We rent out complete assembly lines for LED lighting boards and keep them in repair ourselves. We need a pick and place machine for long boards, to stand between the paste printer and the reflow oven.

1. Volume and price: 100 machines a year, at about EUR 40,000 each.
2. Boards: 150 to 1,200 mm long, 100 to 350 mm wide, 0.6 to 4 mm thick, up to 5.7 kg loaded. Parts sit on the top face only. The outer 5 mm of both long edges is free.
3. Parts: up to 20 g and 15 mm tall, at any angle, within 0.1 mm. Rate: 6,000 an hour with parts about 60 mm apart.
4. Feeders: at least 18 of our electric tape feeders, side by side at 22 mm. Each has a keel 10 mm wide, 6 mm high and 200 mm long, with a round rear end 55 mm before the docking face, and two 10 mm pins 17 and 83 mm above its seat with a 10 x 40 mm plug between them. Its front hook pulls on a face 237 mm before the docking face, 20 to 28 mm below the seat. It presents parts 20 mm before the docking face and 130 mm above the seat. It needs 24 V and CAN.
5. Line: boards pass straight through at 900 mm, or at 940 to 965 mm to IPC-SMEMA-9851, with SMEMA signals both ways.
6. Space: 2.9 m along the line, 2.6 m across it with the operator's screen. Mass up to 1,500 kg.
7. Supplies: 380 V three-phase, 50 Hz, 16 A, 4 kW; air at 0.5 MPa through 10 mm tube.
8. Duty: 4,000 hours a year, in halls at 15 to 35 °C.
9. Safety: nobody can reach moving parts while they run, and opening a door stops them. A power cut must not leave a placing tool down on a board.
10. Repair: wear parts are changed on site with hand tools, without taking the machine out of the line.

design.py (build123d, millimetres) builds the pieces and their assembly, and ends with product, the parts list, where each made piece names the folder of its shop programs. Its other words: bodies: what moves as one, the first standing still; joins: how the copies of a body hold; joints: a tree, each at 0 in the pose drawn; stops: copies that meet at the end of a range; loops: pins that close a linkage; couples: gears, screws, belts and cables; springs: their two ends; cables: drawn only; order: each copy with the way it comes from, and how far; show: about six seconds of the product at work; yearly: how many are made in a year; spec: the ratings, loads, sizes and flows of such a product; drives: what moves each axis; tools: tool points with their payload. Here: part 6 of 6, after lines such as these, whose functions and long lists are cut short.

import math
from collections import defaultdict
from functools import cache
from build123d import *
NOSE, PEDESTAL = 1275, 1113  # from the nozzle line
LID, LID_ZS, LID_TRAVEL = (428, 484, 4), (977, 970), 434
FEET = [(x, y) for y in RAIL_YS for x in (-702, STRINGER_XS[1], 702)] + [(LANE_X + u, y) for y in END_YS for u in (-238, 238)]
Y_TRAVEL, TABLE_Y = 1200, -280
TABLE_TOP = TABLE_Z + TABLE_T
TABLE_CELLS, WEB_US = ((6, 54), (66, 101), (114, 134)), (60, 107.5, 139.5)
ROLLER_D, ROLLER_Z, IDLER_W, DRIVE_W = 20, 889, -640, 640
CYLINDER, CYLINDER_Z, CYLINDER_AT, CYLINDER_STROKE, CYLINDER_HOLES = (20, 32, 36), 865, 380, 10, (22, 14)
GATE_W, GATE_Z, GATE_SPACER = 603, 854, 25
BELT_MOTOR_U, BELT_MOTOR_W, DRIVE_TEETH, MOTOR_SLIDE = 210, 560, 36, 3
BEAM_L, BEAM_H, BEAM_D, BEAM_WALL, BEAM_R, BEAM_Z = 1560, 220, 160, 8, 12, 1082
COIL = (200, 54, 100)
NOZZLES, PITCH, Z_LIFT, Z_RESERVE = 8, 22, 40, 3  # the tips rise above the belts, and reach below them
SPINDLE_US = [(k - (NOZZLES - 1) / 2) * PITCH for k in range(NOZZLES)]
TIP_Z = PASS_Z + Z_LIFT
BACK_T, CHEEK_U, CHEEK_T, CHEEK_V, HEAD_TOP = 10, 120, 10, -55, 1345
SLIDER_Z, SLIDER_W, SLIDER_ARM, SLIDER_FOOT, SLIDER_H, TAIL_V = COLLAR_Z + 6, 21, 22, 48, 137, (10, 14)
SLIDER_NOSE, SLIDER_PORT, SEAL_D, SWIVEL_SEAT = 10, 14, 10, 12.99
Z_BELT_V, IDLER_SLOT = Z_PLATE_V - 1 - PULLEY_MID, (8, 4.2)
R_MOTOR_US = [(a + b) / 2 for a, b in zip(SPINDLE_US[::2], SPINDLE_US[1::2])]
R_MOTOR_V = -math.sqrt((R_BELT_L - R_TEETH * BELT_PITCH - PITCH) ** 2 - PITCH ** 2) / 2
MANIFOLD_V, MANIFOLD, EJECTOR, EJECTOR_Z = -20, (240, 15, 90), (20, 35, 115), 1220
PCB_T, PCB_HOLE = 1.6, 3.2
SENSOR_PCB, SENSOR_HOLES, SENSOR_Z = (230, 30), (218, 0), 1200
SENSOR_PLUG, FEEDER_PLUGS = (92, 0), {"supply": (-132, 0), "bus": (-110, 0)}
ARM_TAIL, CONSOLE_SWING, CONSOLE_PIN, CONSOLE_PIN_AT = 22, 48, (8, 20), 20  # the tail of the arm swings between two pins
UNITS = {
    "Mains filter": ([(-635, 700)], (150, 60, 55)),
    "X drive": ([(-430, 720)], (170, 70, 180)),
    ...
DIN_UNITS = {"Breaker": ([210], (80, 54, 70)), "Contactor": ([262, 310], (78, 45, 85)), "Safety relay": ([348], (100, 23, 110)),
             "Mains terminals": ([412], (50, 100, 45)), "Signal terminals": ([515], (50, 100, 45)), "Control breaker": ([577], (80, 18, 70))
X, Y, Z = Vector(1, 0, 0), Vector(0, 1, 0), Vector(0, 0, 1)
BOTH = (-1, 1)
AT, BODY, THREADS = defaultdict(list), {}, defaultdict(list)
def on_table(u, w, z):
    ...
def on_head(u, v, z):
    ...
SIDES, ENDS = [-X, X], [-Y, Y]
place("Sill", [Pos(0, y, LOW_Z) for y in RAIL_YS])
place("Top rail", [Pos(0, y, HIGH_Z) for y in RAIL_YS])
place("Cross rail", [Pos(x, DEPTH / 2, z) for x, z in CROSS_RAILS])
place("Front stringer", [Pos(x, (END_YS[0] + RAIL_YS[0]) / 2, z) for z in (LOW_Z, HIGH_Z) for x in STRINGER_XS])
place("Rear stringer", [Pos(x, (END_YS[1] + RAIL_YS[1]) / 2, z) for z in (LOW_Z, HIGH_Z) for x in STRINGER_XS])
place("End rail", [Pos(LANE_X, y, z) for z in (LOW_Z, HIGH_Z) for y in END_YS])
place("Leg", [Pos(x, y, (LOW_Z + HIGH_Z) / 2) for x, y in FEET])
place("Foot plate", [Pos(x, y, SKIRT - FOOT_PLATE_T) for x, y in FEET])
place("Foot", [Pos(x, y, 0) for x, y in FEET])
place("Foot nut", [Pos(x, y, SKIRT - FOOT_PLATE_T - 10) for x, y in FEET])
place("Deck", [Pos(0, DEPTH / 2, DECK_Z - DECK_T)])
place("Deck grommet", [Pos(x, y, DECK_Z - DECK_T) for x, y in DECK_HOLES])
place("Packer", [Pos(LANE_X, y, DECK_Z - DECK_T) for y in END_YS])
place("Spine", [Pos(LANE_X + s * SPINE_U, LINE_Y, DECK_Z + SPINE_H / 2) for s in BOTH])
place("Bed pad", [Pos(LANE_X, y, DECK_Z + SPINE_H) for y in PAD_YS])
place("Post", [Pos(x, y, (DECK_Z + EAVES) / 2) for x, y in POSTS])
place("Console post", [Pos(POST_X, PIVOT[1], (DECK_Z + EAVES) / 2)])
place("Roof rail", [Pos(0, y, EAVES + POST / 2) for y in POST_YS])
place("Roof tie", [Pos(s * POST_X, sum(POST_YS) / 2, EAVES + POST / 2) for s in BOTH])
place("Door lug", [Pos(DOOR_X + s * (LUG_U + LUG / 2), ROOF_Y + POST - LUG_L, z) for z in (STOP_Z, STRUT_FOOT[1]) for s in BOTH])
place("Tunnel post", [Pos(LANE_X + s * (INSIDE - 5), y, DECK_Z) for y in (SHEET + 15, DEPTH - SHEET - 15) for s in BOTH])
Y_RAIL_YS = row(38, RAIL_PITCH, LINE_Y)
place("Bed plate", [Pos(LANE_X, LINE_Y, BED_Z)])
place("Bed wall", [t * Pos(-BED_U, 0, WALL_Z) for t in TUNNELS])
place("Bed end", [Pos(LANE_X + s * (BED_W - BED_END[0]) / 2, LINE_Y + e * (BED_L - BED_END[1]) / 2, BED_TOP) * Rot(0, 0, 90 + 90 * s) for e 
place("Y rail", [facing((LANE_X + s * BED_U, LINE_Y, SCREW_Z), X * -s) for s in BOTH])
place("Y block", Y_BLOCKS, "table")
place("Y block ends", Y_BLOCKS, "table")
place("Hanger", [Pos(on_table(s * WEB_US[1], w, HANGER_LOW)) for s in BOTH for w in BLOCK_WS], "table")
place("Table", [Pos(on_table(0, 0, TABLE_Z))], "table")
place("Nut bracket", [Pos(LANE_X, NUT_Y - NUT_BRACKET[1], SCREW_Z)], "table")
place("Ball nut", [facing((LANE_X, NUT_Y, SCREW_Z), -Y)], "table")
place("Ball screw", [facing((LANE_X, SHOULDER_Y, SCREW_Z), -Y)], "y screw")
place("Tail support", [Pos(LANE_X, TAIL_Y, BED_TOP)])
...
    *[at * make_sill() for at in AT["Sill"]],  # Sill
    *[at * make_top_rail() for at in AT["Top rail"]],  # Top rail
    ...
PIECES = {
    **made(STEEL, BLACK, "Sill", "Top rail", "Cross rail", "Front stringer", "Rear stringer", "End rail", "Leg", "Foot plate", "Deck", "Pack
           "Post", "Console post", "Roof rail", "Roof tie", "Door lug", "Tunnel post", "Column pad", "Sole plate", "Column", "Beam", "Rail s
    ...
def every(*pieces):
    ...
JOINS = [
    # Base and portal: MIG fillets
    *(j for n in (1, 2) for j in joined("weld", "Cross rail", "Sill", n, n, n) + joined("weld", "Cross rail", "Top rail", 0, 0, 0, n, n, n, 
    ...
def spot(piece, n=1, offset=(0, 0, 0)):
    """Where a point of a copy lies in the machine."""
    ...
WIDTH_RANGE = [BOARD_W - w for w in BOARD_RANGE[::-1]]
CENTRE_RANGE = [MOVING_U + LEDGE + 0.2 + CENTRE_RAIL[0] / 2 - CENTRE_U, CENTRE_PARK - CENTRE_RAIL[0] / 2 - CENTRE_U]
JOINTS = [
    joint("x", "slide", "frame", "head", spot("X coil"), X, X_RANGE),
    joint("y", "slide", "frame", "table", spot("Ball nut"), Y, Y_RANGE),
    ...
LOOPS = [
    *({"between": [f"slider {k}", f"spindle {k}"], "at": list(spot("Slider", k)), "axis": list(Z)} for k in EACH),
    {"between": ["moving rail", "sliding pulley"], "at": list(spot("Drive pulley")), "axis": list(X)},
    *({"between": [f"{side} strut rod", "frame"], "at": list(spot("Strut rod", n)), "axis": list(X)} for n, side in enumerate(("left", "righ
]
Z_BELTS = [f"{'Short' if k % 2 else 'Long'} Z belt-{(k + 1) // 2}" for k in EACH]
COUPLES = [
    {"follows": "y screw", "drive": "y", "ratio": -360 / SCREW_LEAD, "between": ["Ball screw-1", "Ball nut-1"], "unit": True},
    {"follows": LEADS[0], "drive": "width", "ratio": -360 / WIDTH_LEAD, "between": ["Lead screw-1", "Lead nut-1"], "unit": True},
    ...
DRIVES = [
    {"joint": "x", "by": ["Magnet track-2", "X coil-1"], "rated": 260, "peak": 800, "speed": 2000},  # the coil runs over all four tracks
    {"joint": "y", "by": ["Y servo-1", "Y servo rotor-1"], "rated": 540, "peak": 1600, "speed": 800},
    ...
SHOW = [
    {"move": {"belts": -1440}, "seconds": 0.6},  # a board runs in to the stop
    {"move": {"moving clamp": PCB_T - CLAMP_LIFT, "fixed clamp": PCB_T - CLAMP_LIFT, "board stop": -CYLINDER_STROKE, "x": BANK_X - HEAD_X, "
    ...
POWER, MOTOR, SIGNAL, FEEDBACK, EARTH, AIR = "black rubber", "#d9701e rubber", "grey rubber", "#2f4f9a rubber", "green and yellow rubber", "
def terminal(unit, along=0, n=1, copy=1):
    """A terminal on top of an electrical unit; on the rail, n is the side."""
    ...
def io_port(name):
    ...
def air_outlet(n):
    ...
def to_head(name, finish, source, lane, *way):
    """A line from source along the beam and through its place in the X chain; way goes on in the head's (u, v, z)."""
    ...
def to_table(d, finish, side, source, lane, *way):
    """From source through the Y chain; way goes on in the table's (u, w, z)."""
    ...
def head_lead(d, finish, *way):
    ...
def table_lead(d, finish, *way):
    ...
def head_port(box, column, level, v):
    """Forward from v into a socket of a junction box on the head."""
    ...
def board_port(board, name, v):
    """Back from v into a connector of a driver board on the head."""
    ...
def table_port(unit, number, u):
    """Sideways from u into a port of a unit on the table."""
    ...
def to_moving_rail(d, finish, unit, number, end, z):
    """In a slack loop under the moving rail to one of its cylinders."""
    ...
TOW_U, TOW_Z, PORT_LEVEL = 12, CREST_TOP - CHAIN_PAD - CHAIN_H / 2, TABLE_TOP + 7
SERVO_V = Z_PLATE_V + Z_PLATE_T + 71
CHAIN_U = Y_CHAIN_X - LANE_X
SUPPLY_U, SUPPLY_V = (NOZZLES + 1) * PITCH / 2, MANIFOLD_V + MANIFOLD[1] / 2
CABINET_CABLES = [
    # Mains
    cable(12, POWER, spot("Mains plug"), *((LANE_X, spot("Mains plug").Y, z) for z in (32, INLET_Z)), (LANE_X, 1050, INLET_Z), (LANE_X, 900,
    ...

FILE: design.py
TABLE_CABLES = [
    to_table(6, MOTOR, 10, terminal("Stepper drive", -4), 3, (CHAIN_U + 10, -60, ROLLER_Z), (CHAIN_U + 10, BELT_MOTOR_W - 22, ROLLER_Z)),
    to_table(6, SIGNAL, -3, terminal("Signal terminals", 8), 6, (CHAIN_U - 35, -215, PORT_LEVEL), table_port("Table junction box", 0, CHAIN_U)[1]),
    to_table(6, AIR, -16, air_outlet(3), 0, (CHAIN_U - 45, -115, PORT_LEVEL), table_port("Table valves", 0, CHAIN_U)[1]),
    table_lead(3, SIGNAL, *table_port("Table junction box", 5, 105)[::-1], *table_port("Table valves", 0, 105)),
    *(table_lead(2.5, SIGNAL, (WEB_US[2] + 6, at.position.Y - TABLE_Y + 15, TABLE_TOP + 4), (u, at.position.Y - TABLE_Y + 15, PORT_LEVEL), *table_port("Table junction box", port, u))
      for at, u, port in zip(AT["Board sensor"], (189, 209, 212), (1, 5, 4))),
    *(table_lead(4, AIR, (195, e * CYLINDER_AT, CYLINDER_Z), (195, e * CYLINDER_AT, PORT_LEVEL), *table_port("Table valves", port, 195)) for e, port in ((-1, 2), (1, 5))),
    table_lead(2.5, SIGNAL, (205, CYLINDER_AT, CYLINDER_Z + 6), (215, CYLINDER_AT, CYLINDER_Z + 6), (215, CYLINDER_AT, PORT_LEVEL), *table_port("Table junction box", 3, 215)),
    *(table_lead(d, finish, (a, GATE_W - CYLINDER[1] / 2, GATE_Z + 5), (a, w, PORT_LEVEL), (u, w, PORT_LEVEL), *table_port(unit, port, u))
      for d, finish, a, w, u, unit, port in ((4, AIR, 143, 540, 202, "Table valves", 4), (2.5, SIGNAL, 135, 530, 218, "Table junction box", 2))),
    to_moving_rail(4, AIR, "Table valves", 3, -1, 882), to_moving_rail(4, AIR, "Table valves", 5, 1, 882), to_moving_rail(2.5, SIGNAL, "Table junction box", 0, -1, 890),
]
HEAD_CABLES = [
    # Trunks: motors on one side of the chain, then air, then signals
    to_head("X motor", MOTOR, terminal("X drive", 2), 7, (138, 134, 1300), (138, 134, BEAM_Z + 28), (COIL[0] / 2, 134, BEAM_Z + 28)),
    to_head("R motors", MOTOR, terminal("Stepper drive", 4), 5, *head_port(2, 2, 1, 80)),
    *(to_head(f"Z motors {n}", MOTOR, terminal("Z drive", 0, n), 8 - 2 * n, *head_port(2, n - 1, 1, 80)) for n in (1, 2)),
    *(to_head(f"air {n}", AIR, air_outlet(n), 1, (s * 160, 140, 1350), (s * 160, SUPPLY_V + 3, 1350), (s * 160, SUPPLY_V + 3, 1135), (s * SUPPLY_U, SUPPLY_V + 3, 1135), (s * SUPPLY_U, SUPPLY_V, 1225))
      for n, s in enumerate(BOTH, 1)),
    to_head("bus", SIGNAL, io_port("bus out"), 2, (0, 80, 1396), (0, -25, 1396), *board_port(1, "bus in", -25)),
    *(to_head(f"Z encoders {n}", FEEDBACK, terminal("Z drive", 10, n), 1 + 2 * n, *head_port(1, 2 + n, 1, 80)) for n in (1, 2)),
    to_head("R encoders", FEEDBACK, terminal("Stepper drive", 13), 0, *head_port(1, 2, 1, 80)),
    to_head("scale", FEEDBACK, terminal("X drive", 13), 1, (0, 165, spot("Read head").Z + 14)),
    to_head("camera", SIGNAL, terminal("Computer", 120), 2, (-145, 110, TOW_Z), (-145, 0, TOW_Z), (-145, 0, 1082)),
    # Z servos: motor and encoder leads
    *(head_lead(d, finish, (u + a, SERVO_V, p.Z), (u + a, 145 - 12 * (k % 2), p.Z), *head_port(box, k // 2 + 2 - box, -(k % 2), 145 - 12 * (k % 2)))
      for k, (u, p) in enumerate(zip(SPINDLE_US, Z_MOTORS)) for d, a, finish, box in ((5, 5.5, MOTOR, 2), (4, -5.5, FEEDBACK, 1))),
    # R motors, and their encoders
    *(head_lead(2.5, POWER, (u, R_MOTOR_V - 15, 1002), (u, -74 + 3 * k, 1002), (148 - 3 * k, -74 + 3 * k, 1002), (148 - 3 * k, 70, 1200), (148 - 3 * k, 70, HEAD_TOP + 42 + 14 * port[1]), *head_port(2, *port, 70))
      for k, (u, port) in enumerate(zip(R_MOTOR_US, ((3, 1), (4, 1), (4, 0), (4, -1))))),
    *(head_lead(3, FEEDBACK, (u, R_MOTOR_V - 15, 990), (u, -74 + 3 * k, 990), (-138, -74 + 3 * k, 990), (-138, -74 + 3 * k, 1185 - 3 * k), (-138, 64 + 3 * k, 1185 - 3 * k),
                (-138, 64 + 3 * k, HEAD_TOP + 42 + 14 * port[1]), *head_port(1, *port, 64 + 3 * k))
      for k, (u, port) in enumerate(zip(R_MOTOR_US[::-1], ((1, 1), (0, 1), (0, 0), (0, -1))))),
    # Ejectors, top sensors, and the bus between the two boards
    *(head_lead(3, POWER, (u, -45, EJECTOR_Z + EJECTOR[2]), *board_port(1 + k // 4, f"port {1 + k % 4}", -45)) for k, u in enumerate(SPINDLE_US)),
    head_lead(4, SIGNAL, spot("Sensor board", 1, (*SENSOR_PLUG, PCB_T)), (SENSOR_PLUG[0], -42, SENSOR_Z + SENSOR_PLUG[1]), *board_port(2, "inputs", -42)),
    head_lead(4, SIGNAL, *board_port(1, "bus out", -35)[::-1], *board_port(2, "bus in", -35)),
    # The glass cord in each Z belt, from pulley to clip
    *(head_lead(0.3, POWER, f"z rotor {k}", (u + Z_RADIUS, Z_BELT_V, p.Z), f"slider {k}", (u + Z_RADIUS, Z_BELT_V, SLIDER_Z + SLIDER_H)) for k, u, p in zip(EACH, SPINDLE_US, Z_MOTORS)),
    # Vacuum tubes, looped for the stroke
    *(head_lead(4, AIR, (u, -43, EJECTOR_Z - 10), (u, -43, 1196), (u, -78, 1172), f"slider {k}", (u, -78, SLIDER_Z + SLIDER_PORT), spot("Vacuum fitting", k, (0, 0, 5))) for k, u in zip(EACH, SPINDLE_US)),
]

# ---------------------------------------------------------------- order of assembly
def copies(what):
    """Names of copies, from pieces, single copies and groups."""
    return [name for item in ([what] if isinstance(what, str) else what) for name in (every(item) if item in PIECES else [item])]


def put(what, way=None, travel=60, **more):
    return [{"put": copies(what), **({"from": list(way), "travel": travel} if way else {}), **more}]


def each(piece, ways, travel=60, *others):
    """Puts the copies one by one, each with the copies of others that have its number."""
    names = every(piece)
    ways = ways if isinstance(ways, list) else [ways]
    return [step for k, name in enumerate(names) for step in put([name, *(f"{o}-{k + 1}" for o in others)], ways[k * len(ways) // len(names)], travel)]


def screw(*sets, only=slice(None)):
    steps = defaultdict(list)
    for n, s in enumerate(sets):
        for name, way in zip(s.copies[only], s.ways[only]):
            steps[n, tuple(way), s.length + 2].append(name)
    return [{"put": names, "from": list(way), "travel": travel} for (_, way, travel), names in steps.items()]


def rail_screws(screws, blocks, reach, shift, only=slice(None)):
    """Screws a rail down; its carriages are run aside for the screws that they cover."""
    middles = [spot(name.rpartition("-")[0], int(name.rpartition("-")[2])) for name in blocks]
    covered = [name for name, p in zip(screws.copies[only], screws.points[only]) if any((p - m).length < reach for m in middles)]
    step = screw(screws, only=only)[0]
    return [{**step, "put": [name for name in step["put"] if name not in covered]}, {**step, "put": covered, "aside": {name: list(shift) for name in blocks}}]


def group(name, steps, way=None, travel=60, **more):
    """Builds steps aside, and puts them in as one."""
    return [{"group": name, "steps": steps}, *put("@" + name, way, travel, **more)]


def earth(cover):
    n, way = list(EARTHED).index(cover) + 1, EARTHED[cover][1]
    return put(f"Earth stud-{n}", way, 15) + put(f"Earth tag-{n}", way, 15) + put(f"Earth nut-{n}", way, 15)


def belt(what):
    return put(what, in_place="wound")


def spindle_unit(k):
    return group(f"spindle {k}", put(f"Spline sleeve-{k}") + put([f"Spline nut-{k}", f"Spline shaft-{k}"], -Z, 170) + put(f"Nozzle holder-{k}", -Z, 20)
                 + screw(HOLDER_SET_SCREWS, only=slice(k - 1, k)) + put(f"Nozzle-{k}", -Z, 15), -Z, 130)


def slider_unit(k):
    return group(f"slider {k}", put(f"Slider-{k}") + put(f"Swivel seal-{k}", -Z, 15) + put([f"Swivel bearing outer-{k}", f"Swivel bearing inner-{k}"], -Z, 15)
                 + put(f"Slider magnet-{k}", -Y, 10), path=[[0, 0, 10], [0, -100, 0]])


def z_motor_unit(k):
    return group(f"z motor {k}", put([f"Z servo-{k}", f"Z servo rotor-{k}"]) + put(f"Z pulley-{k}", -Y, 25) + screw(Z_SET_SCREWS, only=slice(k - 1, k)), Y, 40)


def r_motor_unit(k):
    return group(f"r motor {k}", put([f"R motor-{k}", f"R motor rotor-{k}"]) + put(f"R pulley-{k}", Z, 25) + screw(R_SET_SCREWS, only=slice(k - 1, k)), -Z, 40)


def bed_side(n, way):
    side = slice(3 * n - 3, 3 * n)
    blocks = every("Y block")[side] + every("Y block ends")[side]
    return group(f"bed side {n}", put(f"Bed wall-{n}") + put([f"Y rail-{n}", *blocks], way)
                 + rail_screws(Y_RAIL_SCREWS, blocks, 52, Y * 150, slice((n - 1) * len(Y_RAIL_YS), n * len(Y_RAIL_YS))) + put(every("Hanger")[side], way)
                 + screw(HANGER_SCREWS, only=slice(12 * n - 12, 12 * n)), Z, 120)


def stop_button(n):
    way = Plane(AT["Stop button"][n - 1]).z_dir
    return put(f"Stop button-{n}", way, 20) + put(f"Contact block-{n + 4}", -way, 20)


def tunnel(n, end, way, sides, inlet, buttons):
    shell = (put(f"Pedestal plate-{n}") + earth(f"Pedestal plate-{n}") + put(f"Inlet box-{n}", -way) + put(f"Nose plate-{n}", Z) + put(sides, -way, 200) + each(f"{end} cant rail", [X, -X])
             + put(inlet, way, 20) + put(f"Panel nut-{n}", -way, 20) + [step for k in buttons for step in stop_button(k)])
    return group(f"{end} shell", shell, way, 1100)


def walled(side, n, way):
    return put(f"{side} wall-1") + put(f"{side} pillar-1", -way) + put(every("Clinch nut")[4 * n - 4:4 * n], -way, 10) + stop_button(3 - n)


BASE_STEPS = (
    put("Sill") + put(every("Cross rail")[:3] + every("Front stringer")[:2] + every("Rear stringer")[:2], Z, 120) + put(every("End rail")[:2], Z, 120)
    + put("Foot plate", -Z) + put("Leg", Z) + put(["Top rail", *every("End rail")[2:]], Z)
    + put(every("Cross rail")[3:] + every("Front stringer")[2:] + every("Rear stringer")[2:], Z, 120) + put(["Deck", "Packer"], Z) + put("Spine", Z) + put(["Bed pad", "Column pad"], Z)
    + put(["Post", "Console post", "Tunnel post"], Z) + put("Roof rail", Z) + put("Roof tie", Z) + put("Door lug", -Y) + earth("Sill-1")
    + [step for k in range(1, len(FEET) + 1) for step in group(f"foot {k}", put(f"Foot-{k}") + put(f"Foot nut-{k}", Z, 80), -Z, 70)])
Y_DRIVE_STEPS = (
    put("Thrust housing") + each("Thrust bearing outer", Y, 40, "Thrust bearing inner") + put("Thrust cover", Y) + screw(COVER_SCREWS)
    + put(["Ball screw", "Ball nut"], -Y, 100) + put("Thrust spacer", Y) + put("Bearing nut", Y) + put("Y coupling", Y) + put("Nut bracket", -Y, 160) + screw(NUT_SCREWS)
    + put(every("Shock absorber")[:2], Y, 100) + put("Shock nut-1", -Y, 40) + put("Shock nut-2", Y, 40)
    + put(["Tail bearing outer", "Tail bearing inner"], -Y, 25) + put("Tail support", -Y)
    + group("servo", put("Servo plate") + put(["Y servo", "Y servo rotor"], Y) + screw(SERVO_SCREWS), Y))
BED_STEPS = (
    put("Bed shim", Z, 10) + put("Bed plate", Z, 30) + put("Bed dowel", Z, 20) + bed_side(1, X) + bed_side(2, -X) + screw(BED_BOLTS) + each("Bed end", ENDS) + screw(BED_END_SCREWS)
    + put(every("Limit sensor")[:3], Z, 100) + screw(LIMIT_SCREWS, only=slice(3)) + group("y drive", Y_DRIVE_STEPS, Z, 120) + screw(SUPPORT_BOLTS, SERVO_PLATE_BOLTS))


def board_rail_steps(n, piece, inward):
    return (put(piece) + put([f"Drive bearing outer-{n}", f"Drive bearing inner-{n}"], -inward, 15) + put(f"Drive pulley-{n}", inward, 20) + put(f"Pulley circlip-{n}", -inward, 15)
            + put([f"Belt idler stud-{n}", f"Belt idler-{n}"], inward, 25) + put(f"Belt idler nut-{n}", -inward, 15) + put(f"Wear strip-{n}", Z, 15) + belt(f"Edge belt-{n}")
            + each("Air cylinder", -inward, 20, "Cylinder rod")[2 * n - 2:2 * n] + screw(CYLINDER_SCREWS, only=slice(4 * n - 4, 4 * n)))


CONVEYOR_STEPS = (
    board_rail_steps(2, "Fixed rail", -X) + put(every("Lead bush")[2:], -X, 15) + put("Bearer", -Z) + screw(FIXED_RAIL_SCREWS)
    + put("Stop spacer", -X) + put(["Air cylinder-5", "Cylinder rod-5"], -X) + screw(GATE_SCREWS)
    + put("Width guide", -X, 20) + put(every("Guide collar")[2:], -X, 350) + put("Centre rail", -X, 260) + screw(CENTRE_SET_SCREWS)
    + group("moving rail", board_rail_steps(1, "Moving rail", X) + put("Guide bush", -X, 15) + each("Lead screw", -X, 360, "Lead nut") + screw(LEAD_NUT_SCREWS), -X, 430) + put(every("Guide collar")[:2], -X, 40)
    + [step for n in (1, 2) for step in group(f"outer post {n}", put(f"Outer post-{n}") + put(f"Lead bush-{n}", X, 15), -X)] + screw(OUTER_POST_SCREWS)
    + screw(GUIDE_SET_SCREWS) + put("Width pulley", X, 25) + put("Width knob", -X, 25) + screw(WIDTH_SET_SCREWS) + put(["Width idler bush", "Width idler"], X, 25) + belt("Width belt") + screw(WIDTH_IDLER_SCREW)
    + put("Hex collar", -X, 15) + group("hex shaft", put("Hex shaft") + put("Shaft pulley", X, 25) + screw(DRIVE_SET_SCREWS, only=slice(1)), X, 420)
    + group("belt drive", put("Belt motor bracket") + put(["Belt motor", "Belt motor rotor"], X, 30) + screw(BELT_MOTOR_SCREWS) + put("Motor pulley", -X, 30) + screw(DRIVE_SET_SCREWS, only=slice(1, 2)), X)
    + screw(BELT_BRACKET_SCREWS) + belt("Motor belt") + put("Clamp strip", Z, 20) + screw(STRIP_SCREWS)
    + group("table", put("Table") + put(["Board sensor", "Table valves", "Table junction box", "Chain arm"], Z) + screw(BOARD_SENSOR_SCREWS, TABLE_UNIT_SCREWS), -Z) + screw(BEARER_SCREWS))
PORTAL_STEPS = put("Beam") + put(["Rail seat", "Magnet seat"], -Y) + put("Column", -Z) + put("Sole plate", -Z)
X_STEPS = (
    put(["Rail pin", "Track pin"], -Y, 15) + put(["X rail-1", *every("X block")[:2]], -Y) + put(["X rail-2", *every("X block")[2:]], -Y) + rail_screws(X_RAIL_SCREWS, every("X block"), 48, X * 300)
    + each("Magnet track", -Y) + screw(TRACK_SCREWS)
    + put(["X stop", *every("Limit sensor")[3:]], -Y) + screw(X_STOP_SCREWS) + screw(LIMIT_SCREWS, only=slice(3, 6)) + put("Scale tape", Z, 20))
CARRIAGE_STEPS = put("Carriage plate") + put(["Carriage pin", "Carriage diamond pin"], Y, 15) + put(["X coil", "Striker", "Read head"], Y) + screw(COIL_SCREWS, STRIKER_SCREWS, READ_HEAD_SCREWS) + put(["Head dowel", "Head diamond pin"], -Y, 25)
SLEEVE_BEARINGS = each("Sleeve bearing outer", Z, 30, "Sleeve bearing inner")
HEAD_STEPS = (
    put("Spindle block") + SLEEVE_BEARINGS[:NOZZLES] + put(["Bearing spacer", "Inner spacer"], Z, 30) + SLEEVE_BEARINGS[NOZZLES:] + [step for k in EACH for step in spindle_unit(k)]
    + put("Spindle pulley", Z, 110) + screw(SLEEVE_SET_SCREWS) + [step for k in PAIRS for step in r_motor_unit(k)] + screw(R_MOTOR_SCREWS) + belt("R belt")
    + put("Return spring", Z, 90) + put("Spring collar", Z, 25)
    + group("z plate", put("Z plate") + each("Z rail", -Y, 20, "Z block") + rail_screws(Z_RAIL_SCREWS, every("Z block"), 19, -Z * 25)
            + [step for k in EACH for step in z_motor_unit(k)] + screw(Z_SERVO_SCREWS)
            + each("Z idler stud", -Y, 20, "Z idler") + put("Z idler nut", Y, 15) + belt(Z_BELTS) + put("Belt clamp", -Y, 15), Y) + screw(BLOCK_SCREWS)
    + [step for k in EACH for step in slider_unit(k)] + screw(SLIDER_SCREWS, CLAMP_SCREWS) + put("Vacuum fitting", -Y, 10)
    + put("Long spacer", -Y, 30) + put("Sensor board", -Y) + screw(SENSOR_BOARD_SCREWS)
    + each("Head cheek", SIDES) + put("Manifold", -Y) + screw(CHEEK_SCREWS) + put("Mark camera", -X) + screw(MARK_CAMERA_SCREWS)
    + put("Ejector", -Y) + screw(EJECTOR_SCREWS) + put("Head back", Y) + screw(BACK_SCREWS))
CREST_STEPS = put("Head crest") + put(HEAD_SPACERS, -Y, 15) + put(every("Driver board")[:2], -Y) + screw(HEAD_BOARD_SCREWS) + put("Head junction box", Y) + screw(HEAD_BOX_SCREWS)

BANK_STEPS = (put("Feeder base") + put("Feeder upright", Z) + screw(UPRIGHT_SCREWS) + put("Backplane spacer", Y, 15) + put("Feeder backplane", Y) + screw(BACKPLANE_SCREWS)
              + put("Latch rail", -Z) + screw(LATCH_SCREWS) + put("Tape chute", -Z) + screw(CHUTE_SCREWS))
DRIVE_UNITS = [name for name in UNITS if name != "Computer"]
DRIVE_TRAY_STEPS = (
    put("Drive tray") + put("DIN rail", Z) + [step for name in every(*DIN_UNITS) for step in put(name, Y, 450)] + screw(DIN_SCREWS) + put(DRIVE_UNITS, Z) + screw(UNIT_SCREWS, only=slice(-4))
    + put(IO_SPACERS, Z, 15) + put("IO board", Z) + screw(IO_SCREWS))
WINDOW_STEPS = (
    put("Window frame") + put(["Window rib", "Hinge bar", "Grip plate"], Y, 130) + put("Pane stud", Y, 15) + earth("Window frame-1")
    + put("Pane", Y, 140) + put("Pane washer", Y, 15) + put("Pane nut", Y, 15) + put("Window magnet", X, 10) + put("Grip post", -Y) + put("Grip bar", -Y) + screw(GRIP_SCREWS)
    + each("Window leaf", Z, 20, "Roof leaf") + screw(HINGE_SCREWS, only=slice(8))
    + each("Strut spacer", [X, -X] * 2, 10)[:2] + each("Strut tube", [X, -X], 20, "Strut rod") + each("Strut pin", [X, -X] * 2, 25)[:2])
ORDER = (
    group("base", BASE_STEPS) + put("Deck grommet", Z, 30) + BED_STEPS + put(["Y chain", "Y chain run"], Z, 400) + group("conveyor", CONVEYOR_STEPS, Z) + screw(TABLE_SCREWS, Y_CHAIN_FOOT_SCREWS, Y_CHAIN_TOP_SCREWS)
    + put("Sole shim", Z, 10) + group("portal", PORTAL_STEPS + X_STEPS, path=[[0, 0, 310], [0, 600, 0]])
    + put(SOLE_BOLTS.copies[:4], path=[[0, 0, 40], [-220, 0, 0]]) + put(SOLE_BOLTS.copies[4:], path=[[0, 0, 40], [220, 0, 0]]) + put(["Sole dowel", "Diamond pin"], Z, 45)
    + [step for n, way in ((3, -X), (4, X)) for step in put(f"Shock absorber-{n}", way, 70) + put(f"Shock nut-{n}", way, 40)]
    + group("carriage", CARRIAGE_STEPS, -Y, 80) + screw(X_BLOCK_SCREWS)
    + group("head", HEAD_STEPS, -Y) + screw(HEAD_SCREWS) + put(["X chain", "X chain run"], Z, 30) + screw(X_CHAIN_FOOT_SCREWS) + group("crest", CREST_STEPS, Z, 30) + screw(CREST_SCREWS, X_CHAIN_TOP_SCREWS)
    + put("Bay screen", path=[[0, -30, 0], [0, 0, 10]]) + screw(BAY_SCREWS) + put("Bay partition", -Y, 380) + screw(PARTITION_SCREWS)
    + put("Bank leg", Z) + screw(LEG_BOLTS) + group("feeder bank", BANK_STEPS, path=[[0, 0, 12], [0, -330, 0]]) + put("Bank strap", -Y) + screw(STRAP_SCREWS) + put(BASE_SCREWS.copies, Z, 45)
    + group("part camera", put("Camera stand") + put(["Part camera", "Reject tray"], Y) + screw(PART_CAMERA_SCREWS, REJECT_SCREWS), -Y, 320) + screw(STAND_BOLTS, JAMB_SCREWS)
    + put("Bank clamp", -Y, 100) + screw(BANK_CLAMP_SCREWS)
    + group("drive tray", DRIVE_TRAY_STEPS, path=[[0, 0, 10], [-830, 0, 0]])
    + group("computer tray", put("Computer tray") + put(["Computer", "Air unit"], Z) + screw(UNIT_SCREWS, only=slice(-4, None)), path=[[0, 0, 10], [830, 0, 0]]) + screw(TRAY_SCREWS)
    + tunnel(1, "Front", -Y, ["Button side", "Front tunnel side"], "Air inlet", [3]) + tunnel(2, "Rear", Y, "Rear tunnel side", "Mains gland", [4, 5]) + screw(PEDESTAL_SCREWS)
    + screw(CANT_SCREWS, only=slice(2)) + put(CANT_SCREWS.copies[2:], path=[[0, -60, 0], [0, 0, 150]])
    + group("front cap", put("Front cap") + put("Cap bar-1", -Z) + put("Track stud", -Z, 15) + put("Lid track", -Z) + put("Track nut", -Z, 15) + put("Lid switch", -Z) + screw(LID_SWITCH_SCREWS)
            + [step for n in (1, 2) for step in group(f"lid {n}", put(f"Lid-{n}") + put(f"Lid magnet-{n}", Z, 10), Y, 1100)] + put("Lid handle", Z, 30) + screw(PULL_SCREWS), path=[[0, 0, 60], [0, -200, 0]])
    + group("rear cap", put("Rear cap") + put("Cap bar-2", -Z), Z) + screw(NOSE_SCREWS, CAP_SCREWS)
    + group("apron", put("Apron") + earth("Apron-1") + put("Isolator box", Y) + put(["Isolator plate", "Key switch"], -Y) + put("Isolator", -Y) + put(["Isolator body", "Contact block-4"], Y, 20), -Y, 130)
    + group("left side", walled("Left", 1, -X) + earth("Left wall-1"), path=[[-2, -2, 0], [-400, 0, 0]])
    + group("right side", walled("Right", 2, X) + earth("Right wall-1") + put("Keypad bezel", -Y) + put("Keypad plate", -Y) + put(["Start button", "Pause button", "Reset button"], -Y, 20)
            + put(every("Contact block")[:3], Y, 20), path=[[2, -2, 0], [200, 0, 0]]) + screw(FRONT_SCREWS, APRON_SCREWS, WALL_SCREWS, FLANK_SCREWS)
    + group("rear wall", put("Rear wall") + earth("Rear wall-1") + put(every("Clinch nut")[8:], -Y, 10) + put("Fan", -Y) + screw(FAN_SCREWS) + put("Line socket", -Y, 20) + screw(LINE_SCREWS), path=[[0, 80, 0], [0, 0, 900]]) + screw(REAR_SCREWS)
    + put("Console bracket", X) + screw(CONSOLE_BOLTS) + put("Console pin", Z, 25)
    + group("roof", put("Roof") + earth("Roof-1") + put(["Lamp base", "Lamp stem", "Green tier", "Amber tier", "Red tier", "Lamp cap"], Z, 20) + put("Panel nut-3", -Z, 20), Z) + screw(ROOF_SCREWS)
    + put("Buffer", -Y, 15) + put("Window switch", Z, 20) + screw(SWITCH_SCREW) + each("Strut spacer", [X, -X] * 2, 10)[2:]
    + group("window", WINDOW_STEPS, -Y, 150) + screw(HINGE_SCREWS, only=slice(8, 16)) + each("Strut pin", [X, -X] * 2, 25)[2:]
    + [step for name, way in zip(every("Service panel"), SIDES) for step in group(name.lower(), put(name) + earth(name), way)]
    + put("Rear pane", Y) + screw(HATCH_SCREWS, REAR_PANE_SCREWS) + put("Grommet", X, 20) + put("Mains plug", Y)
    + put("Friction washer", Z) + put("Console arm", Z) + put("Pivot spring", Z) + put("Pivot screw", Z, 95) + group("shelf", put("Shelf") + earth("Shelf-1"), Z) + screw(SHELF_SCREWS)
    + put(["Monitor", "Keyboard", "Mouse"], Z) + screw(MONITOR_SCREWS))

product = {
    "name": "Long-board SMT pick and place machine",
    "yearly": 100,
    "pieces": PIECES,

    "bodies": {body: [name for name, b in BODY.items() if b == body] for body in dict.fromkeys(BODY.values())},
    "joins": JOINS,
    "joints": JOINTS,
    "stops": [
        {"joint": "window", "at": 0, "between": ["Window rib-1", "Buffer-1"]},
        {"joint": "width", "at": WIDTH_RANGE[0], "between": ["Guide bush-1", "Guide collar-1"]},
        {"joint": "centre rail", "at": CENTRE_RANGE[1], "between": ["Centre rail-1", "Guide collar-3"]},
        *({"joint": "console", "at": at, "between": ["Console arm-1", f"Console pin-{n}"]} for n, at in enumerate((0, CONSOLE_SWING), 1)),
        *({"joint": name, "at": at, "between": [f"Lid handle-{n}", "Front cap-1"]} for n, name in enumerate(LIDS, 1) for at in (0, LID_TRAVEL)),
    ],
    "loops": LOOPS,
    "couples": COUPLES,
    "springs": [{"copy": f"Return spring-{k}", "from": [f"sleeve {k}", list(spot("Return spring", k))], "to": [f"spindle {k}", list(spot("Spring collar", k))]} for k in EACH],
    "drives": DRIVES,
    "tools": [{"on": f"Nozzle-{k}", "at": list(on_head(u, 0, TIP_Z)), "payload_kg": 0.02} for k, u in zip(EACH, SPINDLE_US)]
    + [{"on": "Table-1", "at": list(on_table(0, 0, TABLE_TOP)), "payload_kg": 5.7}],
    # Supply rails
    #   380 V 3-phase 16 A: plug, gland, isolator, breaker, filter, mains terminals; through both contactors in series to X drive (4 A), Y drive (2 A), motor supply and logic supply 2
    #   230 V 3 A: through the 6 A control breaker and back to the terminals; on to logic supply 1, computer and monitor
    #   Earth: from the terminals to a stud on the base, on each coated cover, on both service panels and on the shelf; to coil, servo and supplies in their cables
    #   48 V 50 A: motor supply to both Z drives (20 A peak each, 2 x 4 mm2) and the stepper drive (4.7 A)
    #   24 V 8.8 A: logic supply 1 to the fused signal terminals: safety relay, IO board and driver boards 1 and 2 (in that order on the CAN bus), valves, sensors, lamp, fans
    #   24 V 8.8 A: logic supply 2 to the feeder backplane
    # Motors (orange cables) and their feedback (blue); the springs hold the spindles up, and without power the X and Y drives short their windings to brake
    #   X coil, 15 A peak: X drive, screened 4 x 1.5 mm2 in the X chain; read head: X drive, in the X chain
    #   Y servo, 9 A peak, and its encoder: Y drive, through bed and deck on the left
    #   Z servos 1 to 4 and 5 to 8, 5 A peak: Z drives 1 and 2, a trunk of 13 x 0.5 mm2 each to the right head box; their encoders by trunks of 16 x 0.14 mm2 and the left box
    #   R motors 1 to 4, 0.67 A: stepper drive, 16 x 0.25 mm2 to the right head box; their absolute encoders, which give the nozzles' angles at 1:1, by the left box
    #   Belt motor, 2 A: stepper drive, in the Y chain
    # Inputs and outputs (grey cables)
    #   Ejector valves and vacuum sensors: ports 1 to 4 of driver boards 1 and 2; top sensors: inputs of board 2; CAN bus and 24 V in the X chain
    #   Board sensors, cylinder switches, table valves: table box, trunk in the Y chain, signal terminals, IO board (24 V inputs through optocouplers)
    #   Start, pause, pressure switch, the safety relay's instant contact, tower lamp: signal terminals, IO board; fans: signal terminals, always on
    #   X and Y limit sensors, both cameras with their lights, key switch, both line sockets, feeder bus: cards in the computer
    # Stop circuit: five stop buttons, the window switch and both lid switches in two channels, and the reset button, to the safety relay. It has the drives brake at once
    #   (55 ms from full speed), and after 0.1 s takes their torque off, drops both contactors and opens the dump valve, so the clamps spring open; a welded contactor bars the reset
    # Air (white), 0.5 MPa: inlet, 10 mm tube, filter regulator, dump valve; two 8 mm tubes to the ejector manifold and one of 6 mm to the table valves
    "cables": CABINET_CABLES + TABLE_CABLES + HEAD_CABLES,
    "order": ORDER,
    "show": SHOW,
    "spec": {"size": [None, 2 * NOSE, None], "grams": 1250000, "volts": 380, "watts": 4000,
             "flows": [{"of": "air", "bar": 0.8, "in": list(on_head(SPINDLE_US[0], 0, TIP_Z + 1)), "out": list(spot("Vacuum fitting", 1, (0, 0, 15))), "bore": 1}]},
}
